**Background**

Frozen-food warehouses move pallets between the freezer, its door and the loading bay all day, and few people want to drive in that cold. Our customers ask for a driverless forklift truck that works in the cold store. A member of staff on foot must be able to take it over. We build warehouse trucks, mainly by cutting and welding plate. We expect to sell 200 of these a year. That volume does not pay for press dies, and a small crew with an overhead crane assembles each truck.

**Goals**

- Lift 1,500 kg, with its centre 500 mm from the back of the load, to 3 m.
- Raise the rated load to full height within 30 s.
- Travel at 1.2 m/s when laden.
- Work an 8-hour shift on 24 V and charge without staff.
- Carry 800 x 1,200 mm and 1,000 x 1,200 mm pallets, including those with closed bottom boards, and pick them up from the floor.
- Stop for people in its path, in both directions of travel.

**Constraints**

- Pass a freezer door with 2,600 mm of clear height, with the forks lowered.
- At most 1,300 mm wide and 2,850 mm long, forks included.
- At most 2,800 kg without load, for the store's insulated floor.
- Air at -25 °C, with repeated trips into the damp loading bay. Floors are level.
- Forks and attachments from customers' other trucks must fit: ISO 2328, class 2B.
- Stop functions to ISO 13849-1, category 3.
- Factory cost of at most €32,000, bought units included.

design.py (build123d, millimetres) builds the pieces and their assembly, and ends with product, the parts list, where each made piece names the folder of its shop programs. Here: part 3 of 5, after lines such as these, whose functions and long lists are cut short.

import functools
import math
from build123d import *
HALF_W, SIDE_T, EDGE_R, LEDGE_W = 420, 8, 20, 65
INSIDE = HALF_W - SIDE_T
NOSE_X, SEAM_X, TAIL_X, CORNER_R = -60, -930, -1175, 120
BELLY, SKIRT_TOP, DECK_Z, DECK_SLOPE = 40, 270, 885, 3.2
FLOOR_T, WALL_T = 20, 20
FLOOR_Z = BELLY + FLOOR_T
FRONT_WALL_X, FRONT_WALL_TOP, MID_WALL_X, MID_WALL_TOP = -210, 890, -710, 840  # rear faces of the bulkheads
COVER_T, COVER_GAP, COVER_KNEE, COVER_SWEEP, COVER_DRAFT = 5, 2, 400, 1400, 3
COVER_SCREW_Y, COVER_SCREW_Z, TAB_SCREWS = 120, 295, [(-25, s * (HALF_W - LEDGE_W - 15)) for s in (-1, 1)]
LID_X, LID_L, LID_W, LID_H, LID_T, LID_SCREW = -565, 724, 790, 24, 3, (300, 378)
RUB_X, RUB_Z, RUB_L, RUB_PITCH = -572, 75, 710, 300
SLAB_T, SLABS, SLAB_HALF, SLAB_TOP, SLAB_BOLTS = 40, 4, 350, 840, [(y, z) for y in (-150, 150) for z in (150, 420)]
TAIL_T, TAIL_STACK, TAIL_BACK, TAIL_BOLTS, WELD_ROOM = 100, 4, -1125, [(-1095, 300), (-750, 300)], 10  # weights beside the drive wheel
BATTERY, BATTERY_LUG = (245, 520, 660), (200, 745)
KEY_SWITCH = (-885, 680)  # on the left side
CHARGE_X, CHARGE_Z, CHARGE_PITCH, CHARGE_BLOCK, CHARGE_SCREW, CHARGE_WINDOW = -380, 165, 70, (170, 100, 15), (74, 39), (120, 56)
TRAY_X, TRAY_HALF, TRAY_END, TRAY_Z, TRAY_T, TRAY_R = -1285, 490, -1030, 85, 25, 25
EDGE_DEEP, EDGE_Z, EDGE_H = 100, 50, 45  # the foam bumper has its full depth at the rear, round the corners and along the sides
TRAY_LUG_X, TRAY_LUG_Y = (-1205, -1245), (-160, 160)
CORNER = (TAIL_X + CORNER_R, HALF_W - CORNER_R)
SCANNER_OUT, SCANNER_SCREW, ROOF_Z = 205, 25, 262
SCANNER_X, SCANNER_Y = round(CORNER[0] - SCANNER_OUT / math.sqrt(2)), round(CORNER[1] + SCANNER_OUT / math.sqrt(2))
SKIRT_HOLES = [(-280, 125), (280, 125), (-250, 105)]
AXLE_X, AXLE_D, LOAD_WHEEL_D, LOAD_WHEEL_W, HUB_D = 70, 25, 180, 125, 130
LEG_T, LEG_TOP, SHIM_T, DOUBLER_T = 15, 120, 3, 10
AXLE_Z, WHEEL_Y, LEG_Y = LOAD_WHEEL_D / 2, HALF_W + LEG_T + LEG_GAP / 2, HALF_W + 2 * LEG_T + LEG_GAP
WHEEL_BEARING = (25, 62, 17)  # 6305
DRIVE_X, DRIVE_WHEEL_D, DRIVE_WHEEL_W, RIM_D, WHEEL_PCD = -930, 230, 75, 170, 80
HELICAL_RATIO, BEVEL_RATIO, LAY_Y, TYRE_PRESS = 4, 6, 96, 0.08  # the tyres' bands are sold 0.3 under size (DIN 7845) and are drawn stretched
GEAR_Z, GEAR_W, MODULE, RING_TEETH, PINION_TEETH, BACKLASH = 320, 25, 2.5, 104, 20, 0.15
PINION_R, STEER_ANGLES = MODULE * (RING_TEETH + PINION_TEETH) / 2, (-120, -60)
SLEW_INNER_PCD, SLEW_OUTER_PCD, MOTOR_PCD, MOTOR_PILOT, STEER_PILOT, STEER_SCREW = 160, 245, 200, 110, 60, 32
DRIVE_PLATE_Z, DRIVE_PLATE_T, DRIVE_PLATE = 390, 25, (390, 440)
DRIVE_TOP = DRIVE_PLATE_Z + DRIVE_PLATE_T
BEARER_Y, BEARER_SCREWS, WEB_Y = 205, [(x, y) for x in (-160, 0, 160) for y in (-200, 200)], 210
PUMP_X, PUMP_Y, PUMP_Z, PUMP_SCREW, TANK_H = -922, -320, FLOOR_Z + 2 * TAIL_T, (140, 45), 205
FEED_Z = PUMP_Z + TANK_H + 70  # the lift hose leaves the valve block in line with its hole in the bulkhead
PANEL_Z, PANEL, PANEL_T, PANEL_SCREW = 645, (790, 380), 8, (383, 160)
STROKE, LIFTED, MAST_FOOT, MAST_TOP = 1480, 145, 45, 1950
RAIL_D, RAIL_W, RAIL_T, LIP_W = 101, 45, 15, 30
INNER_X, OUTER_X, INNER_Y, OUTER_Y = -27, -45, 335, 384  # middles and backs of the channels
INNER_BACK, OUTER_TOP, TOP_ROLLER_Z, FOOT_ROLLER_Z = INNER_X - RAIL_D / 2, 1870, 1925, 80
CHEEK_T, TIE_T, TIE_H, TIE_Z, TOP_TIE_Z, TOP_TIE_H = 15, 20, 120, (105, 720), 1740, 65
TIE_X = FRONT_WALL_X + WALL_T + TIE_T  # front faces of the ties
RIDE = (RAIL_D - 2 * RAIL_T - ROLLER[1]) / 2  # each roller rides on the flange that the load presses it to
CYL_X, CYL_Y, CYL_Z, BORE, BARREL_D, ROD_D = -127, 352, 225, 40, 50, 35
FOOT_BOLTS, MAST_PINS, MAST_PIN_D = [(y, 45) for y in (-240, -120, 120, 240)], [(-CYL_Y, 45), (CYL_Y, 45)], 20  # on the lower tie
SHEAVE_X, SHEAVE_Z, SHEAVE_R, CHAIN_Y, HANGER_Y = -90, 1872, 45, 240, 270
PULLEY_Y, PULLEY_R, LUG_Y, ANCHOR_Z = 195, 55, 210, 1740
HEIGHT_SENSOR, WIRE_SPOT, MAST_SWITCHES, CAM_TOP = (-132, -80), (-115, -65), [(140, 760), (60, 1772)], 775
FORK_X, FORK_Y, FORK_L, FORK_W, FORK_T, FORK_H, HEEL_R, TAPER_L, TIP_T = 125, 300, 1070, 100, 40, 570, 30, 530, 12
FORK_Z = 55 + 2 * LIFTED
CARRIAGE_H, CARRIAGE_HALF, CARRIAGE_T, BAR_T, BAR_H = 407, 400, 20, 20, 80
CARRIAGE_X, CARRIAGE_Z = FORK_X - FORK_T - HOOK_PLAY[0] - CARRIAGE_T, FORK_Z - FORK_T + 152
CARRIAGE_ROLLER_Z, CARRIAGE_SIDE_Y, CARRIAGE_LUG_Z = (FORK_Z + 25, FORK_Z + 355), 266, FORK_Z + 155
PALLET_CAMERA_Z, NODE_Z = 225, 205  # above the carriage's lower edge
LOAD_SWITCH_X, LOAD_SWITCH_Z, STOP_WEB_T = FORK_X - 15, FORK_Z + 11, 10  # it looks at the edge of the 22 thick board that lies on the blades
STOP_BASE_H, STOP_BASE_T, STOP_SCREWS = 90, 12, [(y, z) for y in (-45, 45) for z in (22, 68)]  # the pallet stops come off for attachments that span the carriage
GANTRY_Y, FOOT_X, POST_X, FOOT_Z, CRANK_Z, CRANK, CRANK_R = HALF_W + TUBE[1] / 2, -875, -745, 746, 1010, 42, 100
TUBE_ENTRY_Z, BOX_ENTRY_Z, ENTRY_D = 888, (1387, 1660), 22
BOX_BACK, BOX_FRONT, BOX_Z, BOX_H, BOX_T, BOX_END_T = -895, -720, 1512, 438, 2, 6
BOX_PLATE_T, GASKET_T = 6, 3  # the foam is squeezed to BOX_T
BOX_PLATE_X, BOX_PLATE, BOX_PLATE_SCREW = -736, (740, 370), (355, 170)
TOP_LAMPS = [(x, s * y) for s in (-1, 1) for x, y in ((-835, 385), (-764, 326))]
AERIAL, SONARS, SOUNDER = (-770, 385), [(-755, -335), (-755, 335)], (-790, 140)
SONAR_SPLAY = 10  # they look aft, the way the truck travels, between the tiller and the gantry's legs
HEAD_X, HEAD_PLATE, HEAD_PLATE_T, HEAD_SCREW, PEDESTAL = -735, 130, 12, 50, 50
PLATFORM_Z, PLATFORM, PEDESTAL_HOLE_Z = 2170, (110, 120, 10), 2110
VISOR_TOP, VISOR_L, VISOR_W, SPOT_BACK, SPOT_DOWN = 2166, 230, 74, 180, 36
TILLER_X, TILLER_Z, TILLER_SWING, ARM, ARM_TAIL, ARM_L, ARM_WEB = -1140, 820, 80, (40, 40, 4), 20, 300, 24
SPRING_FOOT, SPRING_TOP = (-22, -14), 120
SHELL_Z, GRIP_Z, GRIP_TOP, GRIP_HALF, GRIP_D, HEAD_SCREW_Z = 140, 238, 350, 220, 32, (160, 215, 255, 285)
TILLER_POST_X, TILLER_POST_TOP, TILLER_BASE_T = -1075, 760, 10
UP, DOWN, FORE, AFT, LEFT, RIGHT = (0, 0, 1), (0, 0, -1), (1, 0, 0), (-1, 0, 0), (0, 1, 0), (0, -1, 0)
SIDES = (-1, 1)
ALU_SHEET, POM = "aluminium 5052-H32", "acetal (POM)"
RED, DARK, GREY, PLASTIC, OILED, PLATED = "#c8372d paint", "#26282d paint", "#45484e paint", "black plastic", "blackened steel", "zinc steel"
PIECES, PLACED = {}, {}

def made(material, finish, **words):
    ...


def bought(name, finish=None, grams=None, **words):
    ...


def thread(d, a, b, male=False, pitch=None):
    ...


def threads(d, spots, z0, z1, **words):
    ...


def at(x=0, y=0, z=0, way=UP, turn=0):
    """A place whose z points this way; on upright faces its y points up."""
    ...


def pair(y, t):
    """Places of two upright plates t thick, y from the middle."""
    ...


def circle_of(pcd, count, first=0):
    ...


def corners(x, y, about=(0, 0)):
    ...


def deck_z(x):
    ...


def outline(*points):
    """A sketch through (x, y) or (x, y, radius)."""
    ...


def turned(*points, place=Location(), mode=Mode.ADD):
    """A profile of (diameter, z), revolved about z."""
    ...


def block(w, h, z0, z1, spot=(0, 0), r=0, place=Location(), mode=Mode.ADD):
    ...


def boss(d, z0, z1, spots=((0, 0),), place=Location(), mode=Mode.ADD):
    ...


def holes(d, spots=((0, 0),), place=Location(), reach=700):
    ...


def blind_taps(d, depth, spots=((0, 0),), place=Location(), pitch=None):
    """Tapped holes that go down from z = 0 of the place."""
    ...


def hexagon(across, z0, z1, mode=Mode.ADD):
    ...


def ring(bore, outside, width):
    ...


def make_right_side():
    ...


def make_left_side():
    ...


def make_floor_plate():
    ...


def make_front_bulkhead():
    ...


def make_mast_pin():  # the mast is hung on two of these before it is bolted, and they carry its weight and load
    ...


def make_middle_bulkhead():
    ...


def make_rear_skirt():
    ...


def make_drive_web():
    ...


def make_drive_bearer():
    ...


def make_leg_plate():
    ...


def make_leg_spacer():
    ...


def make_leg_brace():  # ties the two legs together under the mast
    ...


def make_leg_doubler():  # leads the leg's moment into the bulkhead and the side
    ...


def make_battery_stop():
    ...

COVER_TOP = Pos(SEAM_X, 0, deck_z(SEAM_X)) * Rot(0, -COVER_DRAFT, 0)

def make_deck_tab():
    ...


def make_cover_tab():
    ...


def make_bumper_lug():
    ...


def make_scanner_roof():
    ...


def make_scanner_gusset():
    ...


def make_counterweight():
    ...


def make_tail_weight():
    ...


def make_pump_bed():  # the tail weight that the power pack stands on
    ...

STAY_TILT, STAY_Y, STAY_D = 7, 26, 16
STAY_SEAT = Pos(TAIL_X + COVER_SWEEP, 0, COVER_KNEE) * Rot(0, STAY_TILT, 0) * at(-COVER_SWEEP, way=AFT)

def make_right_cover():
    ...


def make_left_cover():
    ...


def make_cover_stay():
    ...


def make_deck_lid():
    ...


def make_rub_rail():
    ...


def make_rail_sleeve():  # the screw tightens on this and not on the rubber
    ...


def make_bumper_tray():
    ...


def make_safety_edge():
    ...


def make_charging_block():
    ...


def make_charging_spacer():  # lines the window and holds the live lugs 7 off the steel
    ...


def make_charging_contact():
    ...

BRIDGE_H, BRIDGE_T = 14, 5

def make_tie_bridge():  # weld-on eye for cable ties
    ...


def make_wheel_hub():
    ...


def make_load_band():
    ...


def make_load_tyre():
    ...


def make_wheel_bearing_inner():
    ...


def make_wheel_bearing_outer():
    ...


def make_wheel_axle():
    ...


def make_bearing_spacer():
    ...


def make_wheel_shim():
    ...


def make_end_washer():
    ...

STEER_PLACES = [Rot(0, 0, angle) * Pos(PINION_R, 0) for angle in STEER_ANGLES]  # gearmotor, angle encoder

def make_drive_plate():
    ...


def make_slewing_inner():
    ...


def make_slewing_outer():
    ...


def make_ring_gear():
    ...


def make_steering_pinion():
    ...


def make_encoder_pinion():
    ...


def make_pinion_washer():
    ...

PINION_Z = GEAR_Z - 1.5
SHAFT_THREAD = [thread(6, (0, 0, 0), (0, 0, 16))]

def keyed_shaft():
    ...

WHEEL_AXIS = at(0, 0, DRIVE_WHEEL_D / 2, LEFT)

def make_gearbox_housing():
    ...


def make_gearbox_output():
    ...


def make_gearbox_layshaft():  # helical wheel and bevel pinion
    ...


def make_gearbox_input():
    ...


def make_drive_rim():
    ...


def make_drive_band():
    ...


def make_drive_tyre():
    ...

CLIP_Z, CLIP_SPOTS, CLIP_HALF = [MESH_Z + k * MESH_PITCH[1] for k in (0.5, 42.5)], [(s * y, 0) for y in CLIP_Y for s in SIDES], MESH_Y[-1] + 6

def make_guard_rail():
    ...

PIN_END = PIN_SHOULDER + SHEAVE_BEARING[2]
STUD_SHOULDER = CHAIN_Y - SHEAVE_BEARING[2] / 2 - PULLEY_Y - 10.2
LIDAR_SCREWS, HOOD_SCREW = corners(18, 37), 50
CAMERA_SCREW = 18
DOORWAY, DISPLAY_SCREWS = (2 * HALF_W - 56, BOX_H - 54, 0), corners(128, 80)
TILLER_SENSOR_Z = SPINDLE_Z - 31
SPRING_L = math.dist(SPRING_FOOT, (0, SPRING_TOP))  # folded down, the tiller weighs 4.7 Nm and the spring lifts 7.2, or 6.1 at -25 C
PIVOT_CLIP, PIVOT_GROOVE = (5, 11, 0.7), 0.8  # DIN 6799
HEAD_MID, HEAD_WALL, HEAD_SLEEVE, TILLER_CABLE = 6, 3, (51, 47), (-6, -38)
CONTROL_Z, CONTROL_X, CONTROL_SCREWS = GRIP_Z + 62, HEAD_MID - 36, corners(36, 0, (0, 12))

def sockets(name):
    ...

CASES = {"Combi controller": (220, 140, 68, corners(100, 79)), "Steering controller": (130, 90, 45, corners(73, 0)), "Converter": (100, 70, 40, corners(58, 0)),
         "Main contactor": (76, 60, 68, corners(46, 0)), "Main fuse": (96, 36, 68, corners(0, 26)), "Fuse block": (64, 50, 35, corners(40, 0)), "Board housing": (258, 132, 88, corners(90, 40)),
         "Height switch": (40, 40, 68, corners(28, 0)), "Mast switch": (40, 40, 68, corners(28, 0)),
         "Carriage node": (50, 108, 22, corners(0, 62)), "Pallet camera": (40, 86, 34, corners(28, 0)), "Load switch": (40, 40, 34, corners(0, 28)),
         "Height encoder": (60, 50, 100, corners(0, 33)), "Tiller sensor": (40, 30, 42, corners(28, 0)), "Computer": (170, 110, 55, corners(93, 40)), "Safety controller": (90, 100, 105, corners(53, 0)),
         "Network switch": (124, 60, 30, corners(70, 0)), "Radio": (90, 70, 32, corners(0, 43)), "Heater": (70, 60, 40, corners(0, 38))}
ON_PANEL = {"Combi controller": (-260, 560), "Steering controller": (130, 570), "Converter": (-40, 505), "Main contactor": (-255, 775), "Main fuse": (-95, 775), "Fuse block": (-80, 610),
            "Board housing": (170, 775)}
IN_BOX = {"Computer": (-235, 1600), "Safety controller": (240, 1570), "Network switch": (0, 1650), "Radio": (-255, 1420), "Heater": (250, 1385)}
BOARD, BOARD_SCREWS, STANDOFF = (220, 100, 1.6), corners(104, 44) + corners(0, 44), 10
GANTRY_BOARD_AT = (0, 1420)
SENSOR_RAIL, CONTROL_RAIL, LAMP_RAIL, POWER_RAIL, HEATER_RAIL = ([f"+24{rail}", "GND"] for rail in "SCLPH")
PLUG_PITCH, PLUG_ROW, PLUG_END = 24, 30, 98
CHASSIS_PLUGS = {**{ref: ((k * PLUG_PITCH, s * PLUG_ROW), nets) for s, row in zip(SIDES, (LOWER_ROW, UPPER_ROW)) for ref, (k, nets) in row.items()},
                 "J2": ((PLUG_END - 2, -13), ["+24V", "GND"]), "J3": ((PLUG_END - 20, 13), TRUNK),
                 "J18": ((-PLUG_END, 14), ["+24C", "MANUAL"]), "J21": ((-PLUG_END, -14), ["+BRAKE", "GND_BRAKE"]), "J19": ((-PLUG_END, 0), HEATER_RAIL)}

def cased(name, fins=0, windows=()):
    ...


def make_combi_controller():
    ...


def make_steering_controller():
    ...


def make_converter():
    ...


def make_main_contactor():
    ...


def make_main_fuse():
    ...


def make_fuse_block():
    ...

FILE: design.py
@bought("fanless navigation computer 24 V 25 W, CAN and Ethernet", "aluminium", 1400)
def make_computer():
    return cased("Computer", fins=10)


@bought("safety controller 24 V 5 W, two-channel, with speed monitor and field switching, CANopen Safety", "yellow plastic", 450)
def make_safety_controller():
    return cased("Safety controller")


@bought("Ethernet switch, 5 ports with PoE, 24 V 30 W", "blue paint", 350)
def make_network_switch():
    return cased("Network switch")


@bought("WLAN client 24 V 4 W", "grey paint", 250)
def make_radio():
    return cased("Radio")


@bought("PTC cabinet heater 24 V 30 W with thermostat and thermal fuse", "aluminium", 250)
def make_heater():
    return cased("Heater", fins=5)


# The chassis board lives in a closed housing that stands off the panel on four feet and a foam pad. It loses 0.5 W/K, so that at -25 C the mat keeps the board above 25 C
# and well over the dew point outside the store
HOUSING_W, HOUSING_H, HOUSING_RIM, HOUSING_FEET = CASES["Board housing"]
HOUSING_T, HOUSING_R, HOUSING_DRAFT, HOUSING_PAD_T, HOUSING_LID_T, LINER_T, LINER_SQUEEZE = 3, 8, 2, 10, 4, 6, 2
HOUSING_FLANGE, HOUSING_LID_Z = (HOUSING_W + 32, HOUSING_H + 6), HOUSING_RIM + LINER_T - LINER_SQUEEZE
LID_INSERTS, INSERT = corners(HOUSING_W / 2 + 8, 35), (5, 8)
HEATER_PLATE_Z, HEATER_PLATE_T, HEATER_SCREWS, MAT = 17, 4, corners(114, 30), (190, 70, 3)
OUTLET_D, OUTLET_DOWN = 12.5, 14
OUTLETS = {ref: (at(u, math.copysign(HOUSING_H / 2, v), HOUSING_RIM, LEFT if v > 0 else RIGHT) if abs(v) == PLUG_ROW else at(math.copysign(HOUSING_W / 2, u), v, HOUSING_RIM, FORE if u > 0 else AFT))
           * Rot(HOUSING_DRAFT, 0, 0) * Pos(0, -OUTLET_DOWN) for ref, ((u, v), nets) in CHASSIS_PLUGS.items() if nets != HEATER_RAIL}


def tub(inset):
    with BuildPart() as part:
        with BuildSketch(Plane.XY.offset(HOUSING_RIM)):
            RectangleRounded(HOUSING_W - 2 * inset, HOUSING_H - 2 * inset, HOUSING_R + HOUSING_T - inset)
        extrude(amount=HOUSING_PAD_T + inset - HOUSING_RIM, taper=HOUSING_DRAFT)
        fillet(part.edges().group_by(Axis.Z)[0], 1.5 * HOUSING_T - inset)
    return part.part


def drafted_bosses(d, root, tip, spots, mode=Mode.ADD):
    for spot in spots:
        turned((0, root), (d, root), (d - 2 * abs(tip - root) * math.tan(math.radians(HOUSING_DRAFT)), tip), (0, tip), place=Pos(*spot), mode=mode)


def housing_moulding():
    floor, sole = HOUSING_PAD_T + HOUSING_T, 4
    with BuildPart() as part:
        with BuildSketch(Plane.XY.offset(HOUSING_RIM)):
            RectangleRounded(*HOUSING_FLANGE, HOUSING_R)
        extrude(amount=-HOUSING_T, taper=HOUSING_DRAFT)
        add(tub(0))
        add(tub(HOUSING_T), mode=Mode.SUBTRACT)
        drafted_bosses(18, HOUSING_PAD_T, 0, HOUSING_FEET)
        drafted_bosses(18 - 2 * HOUSING_T, floor, sole, HOUSING_FEET, Mode.SUBTRACT)
        drafted_bosses(8.5, floor, HEATER_PLATE_Z, HEATER_SCREWS)
        drafted_bosses(8.5, HOUSING_PAD_T, 4.5, HEATER_SCREWS)
        drafted_bosses(11, HOUSING_RIM, HOUSING_LID_Z, LID_INSERTS)  # they limit the liner's squeeze
        drafted_bosses(11, HOUSING_RIM, HOUSING_LID_Z - INSERT[1] - 4, LID_INSERTS)
        roots = [face for face in part.faces().filter_by(Plane.XY) if round(face.center().Z) in (HOUSING_PAD_T, floor, HOUSING_RIM - HOUSING_T, HOUSING_RIM)]
        fillet([*[edge for face in roots for wire in face.inner_wires() for edge in wire.edges()], *part.edges().filter_by_position(Axis.Z, sole - 0.1, sole + 0.1)], 0.8)
        holes(5.5, HOUSING_FEET)
        boss(3.4, 7, HEATER_PLATE_Z, HEATER_SCREWS, mode=Mode.SUBTRACT)
        boss(INSERT[0] - 0.05, HOUSING_LID_Z - INSERT[1] - 1.5, HOUSING_LID_Z, LID_INSERTS, mode=Mode.SUBTRACT)
    return part.part


@made("ABS", "grey plastic")
def make_board_housing():
    with BuildPart() as part:
        add(housing_moulding())
        for place in OUTLETS.values():
            holes(OUTLET_D, place=place, reach=2 * HOUSING_T)
    return part.part


@made("foam", "black rubber")
def make_housing_pad():  # closed-cell EPDM
    with BuildPart() as part:
        block(HOUSING_W + 2, HOUSING_H - 12, 0, HOUSING_PAD_T, r=HOUSING_R)
        holes(20, HOUSING_FEET)
        holes(11, HEATER_SCREWS)
    return part.part


@made(ALU_SHEET, "aluminium")
def make_housing_lid():
    with BuildPart() as part:
        block(*HOUSING_FLANGE, 0, HOUSING_LID_T, r=HOUSING_R)
        holes(4.5, LID_INSERTS)
    return part.part


@made("foam", "black rubber")
def make_lid_liner():  # closed-cell EPDM: it insulates the lid and seals on the rim
    with BuildPart() as part:
        block(HOUSING_W + 2, HOUSING_H + 2, 0, LINER_T, r=HOUSING_R)
    return part.part


@made(ALU_SHEET, "aluminium")
def make_heater_plate():  # spreads the mat's heat under the whole board
    with BuildPart() as part:
        block(BOARD[0] + 22, BOARD[1] + 16, 0, HEATER_PLATE_T, r=HOUSING_R)
        holes(4.5, HEATER_SCREWS)
        holes(3, BOARD_SCREWS)
    return part.part


@bought("self-adhesive silicone heating mat 190 x 70, 24 V 30 W, with 50 C thermostat and thermal fuse", "#c0602a plastic", 60, material="silicone")
def make_board_heater():
    with BuildPart() as part:
        block(*MAT[:2], 0, MAT[2], r=5)
        block(20, 20, 0, 6, (10 - MAT[0] / 2, 0), 2)
    return part.part


def board():
    with BuildPart() as part:
        block(*BOARD[:2], 0, BOARD[2])
        holes(3.2, BOARD_SCREWS)
    return part.part


@made("FR4", "green plastic")
def make_chassis_board():  # fuses, stop relays and the body's plugs; lacquered, with greased contacts
    return board()


@made("FR4", "green plastic")
def make_gantry_board():  # fuses, CAN lamp driver and the box's plugs; lacquered
    return board()


def unit_screws(layout):
    return [(u + x, v + y) for name, (u, v) in layout.items() for x, y in CASES[name][3]]


def board_screws(middle):
    return [(middle[0] + x, middle[1] + y) for x, y in BOARD_SCREWS]


def mounting_plate(size, t, z, screw, screw_hole, layout):
    with BuildPart() as part:
        block(*size, 0, t, (0, z), 6)
        holes(screw_hole, corners(*screw, (0, z)))
        holes(5, unit_screws(layout))
    return part.part


@made(ALU_SHEET, "aluminium")
def make_controller_panel():
    with BuildPart() as part:
        add(mounting_plate(PANEL, PANEL_T, PANEL_Z, PANEL_SCREW, 9, ON_PANEL))
        holes(50, [(CYL_Y, FEED_Z)])
    return part.part


@made(ALU_SHEET, "aluminium")
def make_box_plate():
    with BuildPart() as part:
        add(mounting_plate(BOX_PLATE, BOX_PLATE_T, BOX_Z, BOX_PLATE_SCREW, 6.6, IN_BOX))
        holes(3, board_screws(GANTRY_BOARD_AT))
    return part.part


@bought("LiFePO4 battery 24 V 280 Ah, insulated and heated, with 320 A socket, fuse, BMS protection, thermistors and switched charge port, IP67", "#1f7a3a paint", 200000)
def make_battery():
    long, wide, high = BATTERY
    lug_y, lug_z = BATTERY_LUG[0], BATTERY_LUG[1] - FLOOR_Z
    with BuildPart() as part:
        block(long, wide, 0, high, r=8)
        for s in SIDES:
            block(WELD_ROOM, 50, high - 40, high, (long / 2 + WELD_ROOM / 2, s * lug_y))  # the lugs stand the case off the bulkhead's weld
            block(6, 50, high, lug_z + 20, (long / 2 + WELD_ROOM - 3, s * lug_y))
            block(12, 120, high, high + 45, (s * 80, 0))  # handles
            block(12, 96, high, high + 33, (s * 80, 0), mode=Mode.SUBTRACT)
        holes(11, corners(lug_y, 0), at(long / 2, 0, lug_z, FORE), 10)
        sockets("Battery")
    return part.part


MOTOR = "AC traction motor 24 V 2.5 kW 2900 rpm with 32 Nm spring brake and twin encoder"


@bought(MOTOR, DARK, 19000, material="aluminium")
def make_traction_motor():
    with BuildPart() as part:
        turned((40, -8), (MOTOR_PILOT - 0.05, -8), (MOTOR_PILOT - 0.05, 0), (220, 0), (220, 16), (170, 16), (170, 50), (162, 50), (162, 220), (170, 220), (170, 260), (25, 260), (25, 235),
               (100, 235), (100, 30), (25, 30), (25, 0), (40, 0))
        block(44, 36, 75, 185, (0, 87), 5)
        holes(11, circle_of(MOTOR_PCD, 4, 45))
        sockets("Traction motor")
    return part.part


@bought(MOTOR, "steel", 9000)
def make_traction_rotor():
    with BuildPart() as part:
        turned((0, -58), (22, -58), (22, -19), (25, -19), (25, 30), (40, 30), (40, 60), (99, 60), (99, 205), (40, 205), (40, 235), (25, 235), (25, 262), (115, 262), (115, 272), (12, 272), (12, 335), (0, 335))
        block(8, 6, -56, -22, (10, 0))
    return part.part


@bought(MOTOR, PLATED, 4200)
def make_traction_brake():
    with BuildPart() as part:
        turned((120, 260), (150, 260), (150, 310, 4), (30, 310), (30, 272.3), (120, 272.3))
        sockets("Traction brake")
    return part.part


@bought(MOTOR, PLASTIC, 200)
def make_traction_encoder():
    with BuildPart() as part:
        turned((12, 310), (70, 310), (70, 348, 4), (0, 348), (0, 337), (12, 337))
        sockets("Traction encoder")
    return part.part


STEERING = "steering servo motor 24 V 400 W with encoder and planetary gearbox 50:1"
ANGLE_ENCODER = "absolute multi-turn encoder on bearing block, CANopen Safety, 24 V"


def flanged(d, high):
    with BuildPart() as part:
        boss(STEER_PILOT - 0.05, -20, 0)
        block(80, 80, 0, 10, r=7)
        boss(d, 10, high)
        holes(6.6, corners(STEER_SCREW, STEER_SCREW))
        turned((0, 0), (25, 0), (25, 90), (34, 90), (34, 98), (0, 98), place=Pos(0, 0, PINION_Z - DRIVE_TOP), mode=Mode.SUBTRACT)
    return part.part


@bought(STEERING, DARK, 3600)
def make_steering_motor():
    with BuildPart() as part:
        add(flanged(76, 90))
        block(60, 60, 90, 205, r=9)
        sockets("Steering motor")
    return part.part


@bought(STEERING, "steel", 400, threads=SHAFT_THREAD)
def make_steering_shaft():
    return keyed_shaft()


@bought(ANGLE_ENCODER, "aluminium", 700)
def make_angle_encoder():
    with BuildPart() as part:
        add(flanged(58, 80))
        sockets("Angle encoder")
    return part.part


@bought(ANGLE_ENCODER, "steel", 350, threads=SHAFT_THREAD)
def make_encoder_shaft():
    return keyed_shaft()


POWER_PACK = "hydraulic power pack 24 V 3 kW: 3.4 mL gear pump, check valve, proportional lowering valve, 18 MPa relief, pressure sensor, 7 L tank"


@bought(POWER_PACK, PLASTIC, 9000)
def make_oil_tank():
    with BuildPart() as part:
        block(304, 130, 0, 6, r=10)
        block(244, 160, 6, TANK_H, r=25)
        boss(26, TANK_H, TANK_H + 25, [(-95, 0)])  # filler cap
        holes(11, corners(*PUMP_SCREW))
    return part.part


@bought(POWER_PACK, "#2f6ea5 paint", 5500)
def make_valve_block():
    with BuildPart() as part:
        block(130, 120, TANK_H, TANK_H + 100, r=3)
        boss(36, 60, 120, place=at(0, 30, TANK_H + 70, FORE))  # lowering solenoid
        sockets("Valve block")
    return part.part


@bought(POWER_PACK, DARK, 13000)
def make_pump_motor():
    with BuildPart() as part:
        turned((0, 100), (118, 100), (118, 260), (124, 260), (124, 300, 8), (0, 300), place=Pos(0, 0, TANK_H))
        sockets("Pump motor")
    return part.part


@bought("safety laser scanner 275 degrees, four switched field sets, with heater, 24 V 8 W, -30 C", PLASTIC, 1100, threads=threads(6, corners(SCANNER_SCREW, 0), 0, 12))
def make_scanner():
    with BuildPart() as part:
        block(80, 80, 0, 75, r=12)
        turned((0, 75), (58, 75), (58, 85), (74, 135), (76, 135), (76, 160, 4), (0, 160))
        blind_taps(6, 12, corners(SCANNER_SCREW, 0), at(way=DOWN))
        sockets("Scanner")
    return part.part


LIDAR = "navigation lidar 360 degrees with heated window, PoE 10 W, -30 C"


@bought(LIDAR, GREY, 900, threads=threads(5, LIDAR_SCREWS, 0, 10))
def make_lidar():
    with BuildPart() as part:
        block(90, 90, 0, 105, r=10)
        boss(60, 105, 120)
        blind_taps(5, 10, LIDAR_SCREWS, at(way=DOWN))
        boss(12, -10, 0)  # cable gland
    return part.part


@bought(LIDAR, "#7a1522 plastic", 140)
def make_lidar_window():
    with BuildPart() as part:
        turned((0, 120), (56, 120), (56, 160, 3), (0, 160))
    return part.part


def side_threads(pitch, half):
    return [t for s in SIDES for t in threads(4, corners(pitch, 0), s * half, s * (half - 8))]

@bought("3D obstacle camera with heated window, PoE 6 W", "#3b3f47 paint", 450, threads=side_threads(CAMERA_SCREW, PLATFORM[0] / 2))
def make_obstacle_camera():
    half = PLATFORM[0] / 2
    with BuildPart() as part:
        block(76, 62, -half, half, (0, -15), 10)
        boss(22, -2, 0, [(0, -32), (0, 0), (0, 32)], at(0, -46, 0, RIGHT), Mode.SUBTRACT)
        for s in SIDES:
            blind_taps(4, 8, corners(CAMERA_SCREW, 0), at(0, 0, s * half, (0, 0, s)))
        sockets("Obstacle camera")
    return part.part


@bought("blue LED spot lamp 24 V 5 W", PLASTIC, 250, threads=side_threads(15, VISOR_W / 2 - 2))
def make_spot_lamp():
    half = VISOR_W / 2 - 2
    with BuildPart() as part:
        block(54, 40, -half, half, r=10)
        turned((0, 20), (38, 20), (38, 36, 6), (0, 38), place=at(way=FORE))
        for s in SIDES:
            blind_taps(4, 8, corners(15, 0), at(0, 0, s * half, (0, 0, s)))
    return part.part


STEM, PANEL_STEM = [thread(16, (0, 0, 0), (0, 0, -14), True, 1.5)], [thread(22, (0, 0, 0), (0, 0, -16), True, 1.5)]


@bought("LED warning lamp 24 V 2 W on M16 stem", PLASTIC, 130, threads=STEM)
def make_warning_lamp():
    with BuildPart() as part:
        turned((0, -14), (16, -14), (16, 0), (40, 0), (40, 8), (26, 12), (26, 30), (0, 30))
        turned((0, -26), (58, -26, 16), (58, 24, 3), (48, 24), (48, 22), (0, 22), place=at(0, 0, 52, AFT))
    return part.part


@bought("ultrasonic obstacle sensor on M16 stem, CAN, 24 V 1 W", PLASTIC, 220, threads=STEM)
def make_sonar():
    with BuildPart() as part:
        boss(16, -14, 0)
        block(56, 56, 0, 55, r=8)
        turned((0, 55), (46, 55), (46, 100, 12), (0, 100))
        boss(28, 0, 27, place=at(0, 0, 76, FORE))
    return part.part


@bought("sounder 24 V 3 W on M16 stem", PLASTIC, 150, threads=STEM)
def make_sounder():
    with BuildPart() as part:
        turned((0, -14), (16, -14), (16, 0), (105, 0), (105, 20, 4), (80, 20), (76, 17), (0, 17))
    return part.part


@bought("WLAN aerial on M16 stem", "#b98a5a plastic", 50, threads=STEM)
def make_aerial():
    with BuildPart() as part:
        turned((0, -14), (16, -14), (16, 0), (24, 0), (24, 10), (12, 22), (9, 135, 3), (0, 135))
    return part.part


@bought("green LED status lamp 24 V 1 W, 22 mm", "#35e070 plastic", 45, threads=PANEL_STEM)
def make_status_lamp():
    with BuildPart() as part:
        turned((0, -16), (22, -16), (22, 0), (50, 0), (50, 28, 18), (0, 28))
    return part.part


STOP = "emergency stop button 22 mm, two break contacts"


@bought(STOP, "yellow plastic", 45, threads=PANEL_STEM)
def make_stop_collar():
    with BuildPart() as part:
        turned((0, -34), (19, -34), (19, -16), (22, -16), (22, 0), (60, 0), (60, 3), (30, 5), (28, 14), (0, 14))
    return part.part


@bought(STOP, "red plastic", 15)
def make_stop_button():
    with BuildPart() as part:
        turned((0, 14), (20, 14), (20, 20), (40, 20), (40, 32, 6), (0, 34))
    return part.part


@bought("key switch 22 mm, off, automatic and manual, two make contacts, 24 V 2 A", PLASTIC, 60, threads=PANEL_STEM)
def make_key_switch():
    with BuildPart() as part:
        turned((0, -34), (19, -34), (19, -16), (22, -16), (22, 0), (30, 0), (28, 8), (0, 8))
        block(2, 9, 2, 8, mode=Mode.SUBTRACT)
    return part.part


POD_LEAD = (-38, 0, 8)


@bought("fork-tip photoelectric sensor in steel shoe, 24 V, -40 C", DARK, 200)
def make_tip_sensor():
    with BuildPart() as part:
        extrude(Plane.XZ * outline((POD_LEAD[0], 0), (38, 0), (34, 16, 4), (POD_LEAD[0], 16, 4)), 28, both=True)
        holes(4.5, corners(0, 20))
        boss(8, 10, 16, corners(0, 20), mode=Mode.SUBTRACT)
    return part.part


CONTROL_LEAD = (-TILLER_CABLE[1], -22, 0)


@bought("tiller control module: butterfly throttle, lift, lower, horn, belly button and tilt sensor, CAN, 24 V", "#a82630 plastic", 380)
def make_tiller_controls():
    over = GRIP_TOP + 6 - CONTROL_Z
    with BuildPart() as part:
        block(96, 72, 0, 22, r=8)
        belly = outline((0, 22), (0, 36), (over + 12, 36, 24), (over + 12, -45, 8), (over, -45), (over, 22, 12))
        extrude(Plane.YZ * belly, 28, both=True)  # the belly button wraps the head's end, and meets a body first
        boss(14, 22, 26, [(u, -20) for u in (-24, 0, 24)])
        for s in SIDES:
            block(34, 44, 6, 18, (s * 63, -8), 14)  # throttle wings
        holes(4.5, CONTROL_SCREWS)
        boss(9, 4, 22, CONTROL_SCREWS, mode=Mode.SUBTRACT)
    return part.part


# Standard parts

CAP_HEADS, BUTTON_HEADS = {3: 5.5, 4: 7, 5: 8.5, 6: 10, 8: 13, 10: 16, 12: 18}, {4: (7.6, 2.2), 5: (9.5, 2.75), 6: (10.5, 3.3), 8: (14, 4.4)}
HEX_HEADS, KEYS = {16: (24, 10), 20: (30, 12.5)}, {3: 2.5, 4: 3, 5: 4, 6: 5, 8: 6, 10: 8, 12: 10}


def screw(standard, d, length):
    with BuildPart() as part:
        boss(d, -length, 0)
        if standard == "ISO4017":
            hexagon(HEX_HEADS[d][0], 0, HEX_HEADS[d][1])
        elif standard == "ISO4762":
            boss(CAP_HEADS[d], 0, d)
            hexagon(KEYS[d], 0.45 * d, d, Mode.SUBTRACT)
        else:
            across, high = BUTTON_HEADS[d]
            turned((0, 0), (across, 0), (across, 0.2 * high), (0.8 * across, 0.65 * high), (0.5 * across, high), (0, high))
            hexagon(0.6 * d, 0.4 * high, high, Mode.SUBTRACT)
    return part.part


def nut(d, across, high):
    with BuildPart() as part:
        hexagon(across, 0, high)
        holes(d)
    return part.part


@bought("ISO4017 M20x180")
def make_weight_bolt():
    return screw("ISO4017", 20, 180)


@bought("ISO4017 M20x220")
def make_bed_bolt():
    return screw("ISO4017", 20, 220)


TAIL_ROD_L = 445


@bought(f"ROD M20x{TAIL_ROD_L}")
def make_tail_rod():
    with BuildPart() as part:
        boss(20, -TAIL_ROD_L, 0)
    return part.part


@bought("ISO4032 M20")
def make_tail_nut():
    return nut(20, 30, 18)


@bought("ISO4762 M12x20")
def make_end_stop_screw():
    return screw("ISO4762", 12, 20)


@bought("ISO4762 M12x30")
def make_stop_screw():
    return screw("ISO4762", 12, 30)


@bought("ISO4017 M16x40")
def make_mast_bolt():
    return screw("ISO4017", 16, 40)


@bought("ISO4017 M16x45")
def make_rod_bolt():
    return screw("ISO4017", 16, 45)


@bought("ISO4762 M10x20")
def make_axle_screw():
    return screw("ISO4762", 10, 20)


@bought("ISO4762 M12x40")
def make_wheel_screw():
    return screw("ISO4762", 12, 40)


@bought("ISO4762 M10x70")
def make_gear_screw():
    return screw("ISO4762", 10, 70)


@bought("ISO4762 M12x45")
def make_slewing_screw():
    return screw("ISO4762", 12, 45)


@bought("ISO4762 M12x45")
def make_bearer_screw():
    return screw("ISO4762", 12, 45)


@bought("ISO4762 M10x35")
def make_motor_screw():
    return screw("ISO4762", 10, 35)


@bought("ISO4762 M6x25")
def make_flange_screw():
    return screw("ISO4762", 6, 25)


@bought("ISO4762 M6x16")
def make_pinion_screw():
    return screw("ISO4762", 6, 16)


@bought("ISO4762 M10x20")
def make_pump_screw():
    return screw("ISO4762", 10, 20)


@bought("ISO4762 M10x20")
def make_battery_screw():
    return screw("ISO4762", 10, 20)


@bought("ISO4762 M10x30")
def make_post_screw():
    return screw("ISO4762", 10, 30)


@bought("ISO4762 M8x20")
def make_panel_screw():
    return screw("ISO4762", 8, 20)


@bought("ISO4762 M5x10")
def make_unit_screw():
    return screw("ISO4762", 5, 10)


@bought("ISO4762 M5x12")
def make_sensor_screw():
    return screw("ISO4762", 5, 12)


@bought("ISO4762 M3x6")
def make_board_screw():
    return screw("ISO4762", 3, 6)


@bought("ISO4762 M12x30")
def make_block_screw():
    return screw("ISO4762", 12, 30)


@bought("ISO4762 M8x20")
def make_stay_screw():
    return screw("ISO4762", 8, 20)


@bought("ISO7380 M8x12", PLATED, 7)
def make_cheek_screw():  # closes a thread by which the outer mast is held in its welding jig
    return screw("ISO7380", 8, 12)


@bought("ISO4762 M6x25")
def make_clip_screw():
    return screw("ISO4762", 6, 25)


@bought("ISO4762 M4x16")
def make_pod_screw():
    return screw("ISO4762", 4, 16)


@bought("ISO4762 M10x45")
def make_tray_screw():
    return screw("ISO4762", 10, 45)


@bought("ISO4762 M6x35")
def make_scanner_screw():
    return screw("ISO4762", 6, 35)


@bought("ISO7380 M8x20")
def make_rail_screw():
    return screw("ISO7380", 8, 20)


@bought("ISO7380 M6x25")
def make_charging_screw():
    return screw("ISO7380", 6, 25)


WASHER_T = 1.6


@bought("large washer ISO 7093, 6.4 x 18 x 1.6", OILED, 3)
def make_cover_washer():
    return ring(6.4, 18, WASHER_T)


@bought("ISO7380 M6x16")
def make_cover_screw():
    return screw("ISO7380", 6, 16)


@bought("ISO7380 M8x40")
def make_foot_screw():
    return screw("ISO7380", 8, 40)


@bought("ISO7380 M6x40")
def make_box_screw():
    return screw("ISO7380", 6, 40)


@bought("ISO7380 M6x10")
def make_splice_screw():
    return screw("ISO7380", 6, 10)


@bought("ISO4762 M6x12")
def make_plate_screw():
    return screw("ISO4762", 6, 12)


@bought("ISO7380 M5x10")
def make_door_screw():
    return screw("ISO7380", 5, 10)


@bought("ISO7380 M4x12")
def make_display_screw():
    return screw("ISO7380", 4, 12)


@bought("ISO4762 M8x25")
def make_head_screw():
    return screw("ISO4762", 8, 25)


@bought("ISO4762 M5x16")
def make_lidar_screw():
    return screw("ISO4762", 5, 16)


@bought("ISO7380 M4x8")
def make_hood_screw():
    return screw("ISO7380", 4, 8)


@bought("ISO7380 M4x8")
def make_lamp_screw():
    return screw("ISO7380", 4, 8)


@bought("ISO4762 M8x75")
def make_tiller_screw():
    return screw("ISO4762", 8, 75)


@bought("ISO4762 M4x12")
def make_grip_screw():
    return screw("ISO4762", 4, 12)


def tapping_screw(length):
    with BuildPart() as part:
        turned((0, -length), (0.8, -length), (4.2, 3.4 - length), (4.2, 0), (8, 0), (8, 2), (5.2, 3.5), (0, 3.5))
    return part.part


@bought("TAPPING 4.2x16")
def make_control_screw():
    return tapping_screw(16)


@bought("TAPPING 4.2x13")
def make_heater_screw():
    return tapping_screw(13)


@bought("INSERT M4x8")
def make_lid_insert():  # heat-set
    with BuildPart() as part:
        boss(INSERT[0], -INSERT[1], 0)
        holes(4)
    return part.part


@bought("ISO7380 M4x10")
def make_lid_screw():
    return screw("ISO7380", 4, 10)


@bought("ISO4032 M16")
def make_anchor_nut():
    return nut(16, 24, 14.8)


@bought("ISO4035 M16")
def make_anchor_locknut():
    return nut(16, 24, 8)


@bought("ISO4032 M10")
def make_contact_nut():
    return nut(10, 16, 8.4)


@bought("ISO4032 M4")
def make_display_nut():
    return nut(4, 7, 3.2)


@bought("gland locknut M16x1.5, 22 across", PLASTIC, 2, material="PA6", threads=[thread(16, (0, 0, 0), (0, 0, 5), pitch=1.5)])
def make_stem_nut():
    return nut(16, 22, 5)


@bought("knurled panel ring M22x1.5", PLASTIC, 3, threads=[thread(22, (0, 0, 0), (0, 0, 7), pitch=1.5)])
def make_panel_ring():
    return ring(22, 30, 7)


@bought("hexagon spacer M3 x 10, male and female", "brass", 2, threads=[thread(3, (0, 0, 0), (0, 0, -6), True), thread(3, (0, 0, STANDOFF), (0, 0, 3))])
def make_board_spacer():
    with BuildPart() as part:
        hexagon(5.5, 0, STANDOFF)
        boss(3, -6, 0)
        boss(3, 3, STANDOFF, mode=Mode.SUBTRACT)
    return part.part


@bought("DIN6799 9")
def make_tiller_clip():
    with BuildPart() as part:
        add(ring(9, 18.5, 1.1))
        block(10, 7.6, 0, 1.1, (5, 0), mode=Mode.SUBTRACT)
    return part.part


@bought("DIN6799 5")
def make_pivot_clip():
    with BuildPart() as part:
        add(ring(*PIVOT_CLIP))
        block(6, 4.1, 0, PIVOT_CLIP[2], (3, 0), mode=Mode.SUBTRACT)
    return part.part


@bought("rubber grommet 16 x 9 for 8 mm wall", "black rubber", 2, material="rubber EPDM")
def make_grommet():
    with BuildPart() as part:
        turned((9, -2), (21, -2), (21, 0), (16, 0), (16, SIDE_T), (17.6, SIDE_T), (15, SIDE_T + 3), (9, SIDE_T + 3))
    return part.part


def bush(hole, length, bore):
    with BuildPart() as part:
        turned((bore, -length), (hole - 0.5, -length), (1.03 * hole, 1 - length), (1.03 * hole, 0), (hole + 5, 0), (hole + 5, 1.5), (bore, 1.5))
    return part.part


@bought("push-in rubber grommet for 22 hole", "black rubber", 1, material="rubber EPDM")
def make_entry_bush():  # at the box it is filled with sealing putty round the cables
    return bush(ENTRY_D, 6, 19)


@bought("rubber blanking plug for 22 hole", "black rubber", 3, material="rubber EPDM")
def make_entry_plug():
    return bush(ENTRY_D, 6, 0)


@bought("push-in rubber grommet for 40 hole", "black rubber", 12, material="rubber EPDM")
def make_hose_bush():
    return bush(40, WALL_T, 32)


@bought("push-in rubber grommet for 30 hole", "black rubber", 6, material="rubber EPDM")
def make_mast_bush():
    return bush(30, WALL_T, 25)


@bought("membrane grommet IP67 for 12.5 hole, cables 4 to 7", "black rubber", 1, material="rubber EPDM")
def make_outlet_grommet():  # drawn as its cable stretches it
    return bush(OUTLET_D, HOUSING_T + 1, 6)


MOUNT_H = 5


@bought("adhesive cable tie mount 19 x 19", PLASTIC, 1, material="PA6")
def make_tie_mount():
    with BuildPart() as part:
        block(19, 19, 0, 1.5, r=2)
        block(8, 10, 1.5, MOUNT_H)
        block(8, 5, 1.5, 3.5, mode=Mode.SUBTRACT)
    return part.part


@bought("touch display 10 inch with panel seal, heated, CAN, 24 V 10 W", PLASTIC, 1100)
def make_display():
    with BuildPart() as part:
        block(272, 186, 0, 5, r=6)
        block(238, 158, -26, 0, r=6)
        block(218, 136, 4, 5, mode=Mode.SUBTRACT)
        holes(4.5, DISPLAY_SCREWS)
        sockets("Display")
    return part.part


# Places

def put(make, *places):
    PLACED.setdefault(make.title, []).extend(places)
    return [place * make() for place in places]


def on(place, spots, z=0, flip=False):
    return [place * at(*spot, z, DOWN if flip else UP) for spot in spots]


def each(places, z=0, flip=False, spots=((0, 0),)):
    return [p for place in places for p in on(place, spots, z, flip)]


def outward(x, y, z):
    return [at(x, s * y, z, (0, s, 0)) for s in SIDES]


def inward(x, y, z):
    return [at(x, s * y, z, (0, -s, 0)) for s in SIDES]


def upright(x, y, z):
    return [at(x, s * y, z) for s in SIDES]


def on_sides(spots, y):
    return [at(x, s * y, z, (0, s, 0)) for s in SIDES for x, z in spots]


def lips(end, start):
    """Places of the two lips at the rails' front (1) or rear (-1), their tracks facing inward."""
    return [at(INNER_X + end * (RAIL_D - RAIL_T) / 2, s * (INNER_Y + LIP_W / 2), LIFTED + (MAST_TOP if s == end else start), DOWN if s == end else UP, 90 + 90 * end) for s in SIDES]


DRIVE, DRIVE_DECK, PUMP = at(DRIVE_X), at(DRIVE_X, 0, DRIVE_TOP), at(PUMP_X, PUMP_Y, PUMP_Z)
BATTERY_X = FRONT_WALL_X - WELD_ROOM - BATTERY[0] / 2
DRIVE_WHEEL = DRIVE * WHEEL_AXIS
PINIONS = [DRIVE * place * at(0, 0, PINION_Z, turn=180 + (angle * RING_TEETH + 180) / PINION_TEETH) for angle, place in zip(STEER_ANGLES, STEER_PLACES)]
HUBS = outward(AXLE_X, WHEEL_Y - LOAD_WHEEL_W / 2, AXLE_Z)
WHEEL_BEARINGS = [hub * Pos(0, 0, z) for hub in HUBS for z in (0, LOAD_WHEEL_W - WHEEL_BEARING[2])]
PANEL_FACE, BOX_FACE = at(MID_WALL_X - PANEL_T, way=AFT), at(BOX_PLATE_X, way=AFT)
HOUSING = PANEL_FACE * Pos(ON_PANEL["Board housing"])
HEATER_FACE = HOUSING * Pos(0, 0, HEATER_PLATE_Z + HEATER_PLATE_T)
BOARD_POSTS = on(HEATER_FACE, BOARD_SCREWS) + on(BOX_FACE, board_screws(GANTRY_BOARD_AT))
CHARGER, LID = at(CHARGE_X, HALF_W, CHARGE_Z, LEFT), Pos(LID_X, 0, deck_z(LID_X)) * Rot(0, DECK_SLOPE, 0)
COVER_SEATS = on(at(TAIL_X, 0, COVER_SCREW_Z, AFT), corners(COVER_SCREW_Y, 0)) + on(STAY_SEAT, corners(STAY_Y, 0)) + on(COVER_TOP, TAB_SCREWS) + on(LID, corners(*LID_SCREW), LID_T)
CHARGER_SEATS = on(CHARGER, corners(*CHARGE_SCREW), CHARGE_BLOCK[2])
DIAGONALS = [at(CORNER[0], s * CORNER[1], turn=s * 135) for s in SIDES]
CYLINDERS = upright(CYL_X, CYL_Y, 0)
STUBS = (inward(INNER_X - RIDE, OUTER_Y - RAIL_T, TOP_ROLLER_Z) + outward(OUTER_X - RIDE, INNER_Y, FOOT_ROLLER_Z + LIFTED)
         + [place for s, z in zip(SIDES, CARRIAGE_ROLLER_Z) for place in outward(INNER_X + s * RIDE, CARRIAGE_SIDE_Y + 20, z)])
SHEAVE_PINS = inward(SHEAVE_X, HANGER_Y, SHEAVE_Z + LIFTED)
WASHERS = inward(AXLE_X, HALF_W, AXLE_Z) + [SHEAVE_PINS[0] * Pos(0, 0, PIN_END), SHEAVE_PINS[1] * Pos(0, 0, PIN_END + STUD_SHOULDER + 20.4)]
ANCHORS = upright(SHEAVE_X - SHEAVE_R, CHAIN_Y, ANCHOR_Z) + upright(SHEAVE_X + SHEAVE_R, CHAIN_Y, CARRIAGE_LUG_Z)  # undersides of the lugs
FORKS = [at(FORK_X, s * FORK_Y, FORK_Z, RIGHT) for s in SIDES]
CARRIAGE_FACE = at(CARRIAGE_X + CARRIAGE_T, 0, CARRIAGE_Z, FORE)
SENSORS = {"Height switch": [at(TIE_X, *MAST_SWITCHES[0], FORE, 90)], "Mast switch": [at(TIE_X, *MAST_SWITCHES[1], FORE, 180)], "Height encoder": [at(*HEIGHT_SENSOR, CYL_Z)],
           "Carriage node": [at(CARRIAGE_X, 0, CARRIAGE_Z + NODE_Z, AFT)],
           "Pallet camera": [CARRIAGE_FACE * Pos(0, PALLET_CAMERA_Z)], "Load switch": [at(LOAD_SWITCH_X, 0, LOAD_SWITCH_Z, FORE, -90)], "Tiller sensor": [at(TILLER_POST_X - 20, 0, TILLER_SENSOR_Z, AFT)]}
BOX_TOP, BOX_BOTTOM, DOOR = BOX_Z + BOX_H / 2, BOX_Z - BOX_H / 2, at(BOX_BACK, 0, BOX_Z, AFT)
STEMS = ([at(*spot, BOX_TOP) for spot in TOP_LAMPS + [AERIAL]] + [at(*spot, BOX_BOTTOM, DOWN, 180 + s * SONAR_SPLAY) for s, spot in zip(SIDES, SONARS)]
         + [at(*SOUNDER, BOX_BOTTOM, DOWN)])
ENTRIES = [place for z in BOX_ENTRY_Z[::-1] for place in inward(POST_X, HALF_W - BOX_END_T, z)] + inward(FOOT_X, INSIDE, TUBE_ENTRY_Z)
HOOP = [at(POST_X, s * GANTRY_Y, turn=90 - 90 * s) for s in SIDES]
VISOR = at(HEAD_X - PEDESTAL / 2, 0, VISOR_TOP, DOWN, 90)
TILLER, TILLER_SIDE = at(TILLER_X, 0, TILLER_Z), at(TILLER_X, 0, TILLER_Z, RIGHT)
GAS_SPRING = TILLER * Pos(SPRING_FOOT[0], 0, SPRING_FOOT[1]) * Rot(0, math.degrees(math.asin(-SPRING_FOOT[0] / SPRING_L)), 0)
CONTROLS = TILLER * at(CONTROL_X, 0, CONTROL_Z, AFT)
# Tie bridges: the copy that each is welded to, and its place; the cables lie along its y
BRIDGES = {**{name: ("Middle bulkhead-1", at(MID_WALL_X + WALL_T / 2, y, MID_WALL_TOP, turn=90)) for name, y in (("main", 113), ("battery bus", -110), ("mast 1", -225))},
           **{name: ("Left side-1", at(CHARGE_X, INSIDE, z, RIGHT)) for name, z in (("charge high", 680), ("charge low", 380))},
           "mast 2": ("Right side-1", at(-450, -INSIDE, 855, LEFT, 90)),
           **{name: ("Front bulkhead-1", at(FRONT_WALL_X + WALL_T, y, 865, FORE, 90)) for name, y in (("mast 3", -200), ("mast 4", 120))},
           "draw wire": ("Middle tie-1", at(TIE_X, -88, 760, FORE)), "anchor": ("Anchor lug-2", at(SHEAVE_X - PULLEY_R, LUG_Y, ANCHOR_Z + 12.5, RIGHT)),
           "load": ("Stop base-1", CARRIAGE_FACE * Pos(0, 62, STOP_BASE_T)), "bar": ("Carriage bar-1", at(CARRIAGE_X - BAR_T, 95, CARRIAGE_Z + 55, AFT)),
           "bumper right": ("Drive web-1", at(TAIL_BACK - 18, -WEB_Y - 15, 280, RIGHT)), "bumper left": ("Drive bearer-2", at(DRIVE_X - DRIVE_PLATE[0] / 2, BEARER_Y + 10, DRIVE_PLATE_Z - 12.5, AFT, 90)),
           "post": ("Tiller post-1", at(TILLER_POST_X - 20, 0, 470, AFT, 90)), "tiller": ("Tiller post-1", at(TILLER_POST_X, -40, 700, RIGHT, 90)),
           "demand": ("Tiller post-1", at(TILLER_POST_X, -40, 520, RIGHT, 90))}
MOUNTS = {"panel": ("Controller panel-1", PANEL_FACE * Pos(235, 590)), "trunk": ("Box plate-1", BOX_FACE * at(300, 1450, turn=90)),
          "lamps right": ("Box plate-1", BOX_FACE * Pos(345, 1540)), "lamps left": ("Box plate-1", BOX_FACE * Pos(-350, 1520)),
          "display": ("Box plate-1", BOX_FACE * Pos(60, 1545)), "stop": ("Box wrap-1", at(-850, 0, BOX_BOTTOM + BOX_T))}

if __name__ == "__main__":
    assembly = Compound(children=[
        *put(make_floor_plate, at(z=BELLY)),  # Floor plate
        *put(make_front_bulkhead, at(FRONT_WALL_X, way=FORE)),  # Front bulkhead
        *put(make_mast_pin, *on(at(FRONT_WALL_X, 0, TIE_Z[0], FORE), MAST_PINS)),  # Mast pin
        *put(make_guard_rail, at(FRONT_WALL_X + WALL_T, 0, CLIP_Z[0], RIGHT)),  # Guard rail
        *put(make_middle_bulkhead, at(MID_WALL_X, way=FORE)),  # Middle bulkhead
        *put(make_right_side, at(0, -HALF_W, 0, LEFT)),  # Right side
        *put(make_left_side, at(0, HALF_W, 0, RIGHT)),  # Left side
        *put(make_rear_skirt, at(TAIL_X, way=FORE)),  # Rear skirt
        *put(make_drive_web, *pair(WEB_Y, 15)),  # Drive web
        *put(make_drive_bearer, *[at(DRIVE_X, s * BEARER_Y, DRIVE_PLATE_Z - 12.5, FORE, 90 - 90 * s) for s in SIDES]),  # Drive bearer
        *put(make_leg_plate, *pair(HALF_W, LEG_T), *pair(LEG_Y - LEG_T, LEG_T)),  # Leg plate
        *put(make_leg_spacer, *[place for z in (BELLY, LEG_TOP - 15) for place in upright(FRONT_WALL_X + WALL_T + 75, WHEEL_Y, z)]),  # Leg spacer
        *put(make_leg_brace, at(z=BELLY)),  # Leg brace
        *put(make_leg_doubler, *pair(INSIDE - DOUBLER_T, DOUBLER_T)),  # Leg doubler
        *put(make_battery_stop, at(BATTERY_X - BATTERY[0] / 2 - 9, 0, FLOOR_Z, RIGHT), *[at(BATTERY_X, s * (BATTERY[1] / 2 + 9), FLOOR_Z, FORE) for s in SIDES]),  # Battery stop
        *put(make_deck_tab, *on(COVER_TOP, TAB_SCREWS, -COVER_T - 6)),  # Deck tab
        *put(make_cover_tab, *[at(TAIL_X + COVER_T, s * COVER_SCREW_Y, SKIRT_TOP, FORE) for s in SIDES]),  # Cover tab
        *put(make_bumper_lug, *[at(TAIL_X, y, TRAY_Z - TRAY_T - 10, AFT) for y in TRAY_LUG_Y]),  # Bumper lug
        *put(make_scanner_roof, *each(DIAGONALS, ROOF_Z)),  # Scanner roof
        *put(make_scanner_gusset, *[place * at(0, 4, 0, RIGHT) for place in DIAGONALS]),  # Scanner gusset
        *put(make_tie_bridge, *[place * at(-BRIDGE_T / 2, way=FORE) for _, place in BRIDGES.values()]),  # Tie bridge
        *put(make_tie_mount, *[place for _, place in MOUNTS.values()]),  # Tie mount
        *put(make_counterweight, *[at(MID_WALL_X + WALL_T + k * SLAB_T, way=FORE) for k in range(SLABS)]),  # Counterweight
        *put(make_weight_bolt, *on(at(MID_WALL_X + WALL_T, way=FORE), SLAB_BOLTS, SLABS * SLAB_T)),  # Weight bolt
        *put(make_tail_weight, at(0, 0, FLOOR_Z + TAIL_T, DOWN), *[at(z=FLOOR_Z + k * TAIL_T) for k in range(TAIL_STACK)]),  # Tail weight
        *put(make_pump_bed, at(z=PUMP_Z - TAIL_T)),  # Pump bed
        *put(make_bed_bolt, *[at(x, -y, PUMP_Z) for x, y in TAIL_BOLTS]),  # Bed bolt
        *put(make_tail_rod, *on(at(), TAIL_BOLTS, BELLY + TAIL_ROD_L)),  # Tail rod
        *put(make_tail_nut, *on(at(), TAIL_BOLTS, FLOOR_Z + TAIL_STACK * TAIL_T)),  # Tail nut
        *put(make_right_cover, at()),  # Right cover
        *put(make_left_cover, at()),  # Left cover
        *put(make_cover_stay, *on(STAY_SEAT, corners(STAY_Y, 0), -COVER_T)),  # Cover stay
        *put(make_deck_lid, LID),  # Deck lid
        *put(make_cover_washer, *COVER_SEATS, *CHARGER_SEATS),  # Cover washer
        *put(make_cover_screw, *each(COVER_SEATS, WASHER_T)),  # Cover screw
        *put(make_rub_rail, *outward(RUB_X, HALF_W, RUB_Z)),  # Rub rail
        *put(make_rail_screw, *on_sides([(RUB_X + k * RUB_PITCH, RUB_Z) for k in (-1, 0, 1)], HALF_W + 12)),  # Rail screw
        *put(make_rail_sleeve, *each(PLACED["Rail screw"], flip=True)),  # Rail sleeve
        *put(make_bumper_tray, at(z=TRAY_Z - TRAY_T)),  # Bumper tray
        *put(make_safety_edge, at(z=EDGE_Z)),  # Safety edge
        *put(make_tray_screw, *[at(x, y, TRAY_Z) for x in TRAY_LUG_X for y in TRAY_LUG_Y]),  # Tray screw
        *put(make_scanner, *upright(SCANNER_X, SCANNER_Y, TRAY_Z)),  # Scanner
        *put(make_scanner_screw, *each(PLACED["Scanner"], -TRAY_T, True, corners(SCANNER_SCREW, 0))),  # Scanner screw
        *put(make_grommet, *on(at(TAIL_X, way=FORE), SKIRT_HOLES)),  # Grommet
        *put(make_key_switch, at(KEY_SWITCH[0], HALF_W, KEY_SWITCH[1], LEFT)),  # Key switch
        *put(make_charging_block, CHARGER),  # Charging block
        *put(make_charging_spacer, *each([CHARGER], flip=True)),  # Charging spacer
        *put(make_charging_contact, *on(CHARGER, corners(CHARGE_PITCH / 2, 0), CHARGE_BLOCK[2] - 4)),  # Charging contact
        *put(make_contact_nut, *[place for z in (0, -10.4) for place in on(CHARGER, corners(CHARGE_PITCH / 2, 0), z - CHARGE_BLOCK[2], True)]),  # Contact nut
        *put(make_charging_screw, *each(CHARGER_SEATS, WASHER_T)),  # Charging screw

        *put(make_wheel_hub, *HUBS),  # Wheel hub
        *put(make_load_tyre, *HUBS),  # Load tyre
        *put(make_load_band, *HUBS),  # Load band
        *put(make_wheel_bearing_inner, *WHEEL_BEARINGS),  # Wheel bearing inner
        *put(make_wheel_bearing_outer, *WHEEL_BEARINGS),  # Wheel bearing outer
        *put(make_bearing_spacer, *each(HUBS, WHEEL_BEARING[2])),  # Bearing spacer
        *put(make_wheel_shim, *[hub * Pos(0, 0, z) for hub in HUBS for z in (-SHIM_T, LOAD_WHEEL_W)]),  # Wheel shim
        *put(make_wheel_axle, *inward(AXLE_X, LEG_Y, AXLE_Z)),  # Wheel axle
        *put(make_end_washer, *WASHERS),  # End washer
        *put(make_axle_screw, *each(WASHERS, 4)),  # Axle screw

        *put(make_drive_plate, at(DRIVE_X, 0, DRIVE_PLATE_Z)),  # Drive plate
        *put(make_bearer_screw, *on(DRIVE_DECK, BEARER_SCREWS)),  # Bearer screw
        *put(make_slewing_inner, at(DRIVE_X, 0, GEAR_Z + GEAR_W)),  # Slewing inner
        *put(make_slewing_outer, at(DRIVE_X, 0, GEAR_Z + GEAR_W)),  # Slewing outer
        *put(make_slewing_screw, *on(DRIVE_DECK, circle_of(SLEW_OUTER_PCD, 6, 30))),  # Slewing screw
        *put(make_ring_gear, at(DRIVE_X, 0, GEAR_Z)),  # Ring gear
        *put(make_gear_screw, *on(DRIVE, circle_of(SLEW_INNER_PCD, 6), GEAR_Z + GEAR_W + 30)),  # Gear screw
        *put(make_gearbox_housing, DRIVE),  # Gearbox housing
        *put(make_gearbox_input, DRIVE),  # Gearbox input
        *put(make_gearbox_layshaft, DRIVE * Pos(0, LAY_Y)),  # Gearbox layshaft
        *put(make_gearbox_output, DRIVE_WHEEL),  # Gearbox output
        *put(make_drive_rim, DRIVE_WHEEL),  # Drive rim
        *put(make_drive_tyre, DRIVE_WHEEL * Pos(0, 0, -DRIVE_WHEEL_W / 2)),  # Drive tyre
        *put(make_drive_band, *PLACED["Drive tyre"]),  # Drive band
        *put(make_wheel_screw, *on(DRIVE_WHEEL, circle_of(WHEEL_PCD, 5), -8, True)),  # Wheel screw
        *put(make_traction_motor, DRIVE_DECK),  # Traction motor
        *put(make_traction_rotor, DRIVE_DECK),  # Traction rotor
        *put(make_traction_brake, DRIVE_DECK),  # Traction brake
        *put(make_traction_encoder, DRIVE_DECK),  # Traction encoder

        *put(make_motor_screw, *on(DRIVE_DECK, circle_of(MOTOR_PCD, 4, 45), 16)),  # Motor screw
        *put(make_steering_motor, DRIVE_DECK * STEER_PLACES[0]),  # Steering motor
        *put(make_steering_shaft, PINIONS[0]),  # Steering shaft
        *put(make_steering_pinion, PINIONS[0]),  # Steering pinion
        *put(make_angle_encoder, DRIVE_DECK * STEER_PLACES[1]),  # Angle encoder
        *put(make_encoder_shaft, PINIONS[1]),  # Encoder shaft
        *put(make_encoder_pinion, PINIONS[1]),  # Encoder pinion
        *put(make_pinion_washer, *each(PINIONS, -3)),  # Pinion washer
        *put(make_pinion_screw, *each(PINIONS, -3, True)),  # Pinion screw
        *put(make_flange_screw, *each([DRIVE_DECK * place for place in STEER_PLACES], 10, spots=corners(STEER_SCREW, STEER_SCREW))),  # Flange screw

        *put(make_oil_tank, PUMP),  # Oil tank
        *put(make_valve_block, PUMP),  # Valve block
        *put(make_pump_motor, PUMP),  # Pump motor
        *put(make_pump_screw, *on(PUMP, corners(*PUMP_SCREW), 6)),  # Pump screw
        *put(make_battery, at(BATTERY_X, 0, FLOOR_Z)),  # Battery
        *put(make_battery_screw, *on(at(FRONT_WALL_X, 0, BATTERY_LUG[1], AFT), corners(BATTERY_LUG[0], 0), 6)),  # Battery screw
        *put(make_controller_panel, at(MID_WALL_X, way=AFT)),  # Controller panel
        *put(make_panel_screw, *on(PANEL_FACE, corners(*PANEL_SCREW, (0, PANEL_Z)))),  # Panel screw
        *put(make_combi_controller, PANEL_FACE * Pos(ON_PANEL["Combi controller"])),  # Combi controller
        *put(make_steering_controller, PANEL_FACE * Pos(ON_PANEL["Steering controller"])),  # Steering controller
        *put(make_converter, PANEL_FACE * Pos(ON_PANEL["Converter"])),  # Converter
        *put(make_main_contactor, PANEL_FACE * Pos(ON_PANEL["Main contactor"])),  # Main contactor
        *put(make_main_fuse, PANEL_FACE * Pos(ON_PANEL["Main fuse"])),  # Main fuse
        *put(make_fuse_block, PANEL_FACE * Pos(ON_PANEL["Fuse block"])),  # Fuse block
        *put(make_unit_screw, *on(PANEL_FACE, unit_screws(ON_PANEL), 4), *on(BOX_FACE, unit_screws(IN_BOX), 4)),  # Unit screw
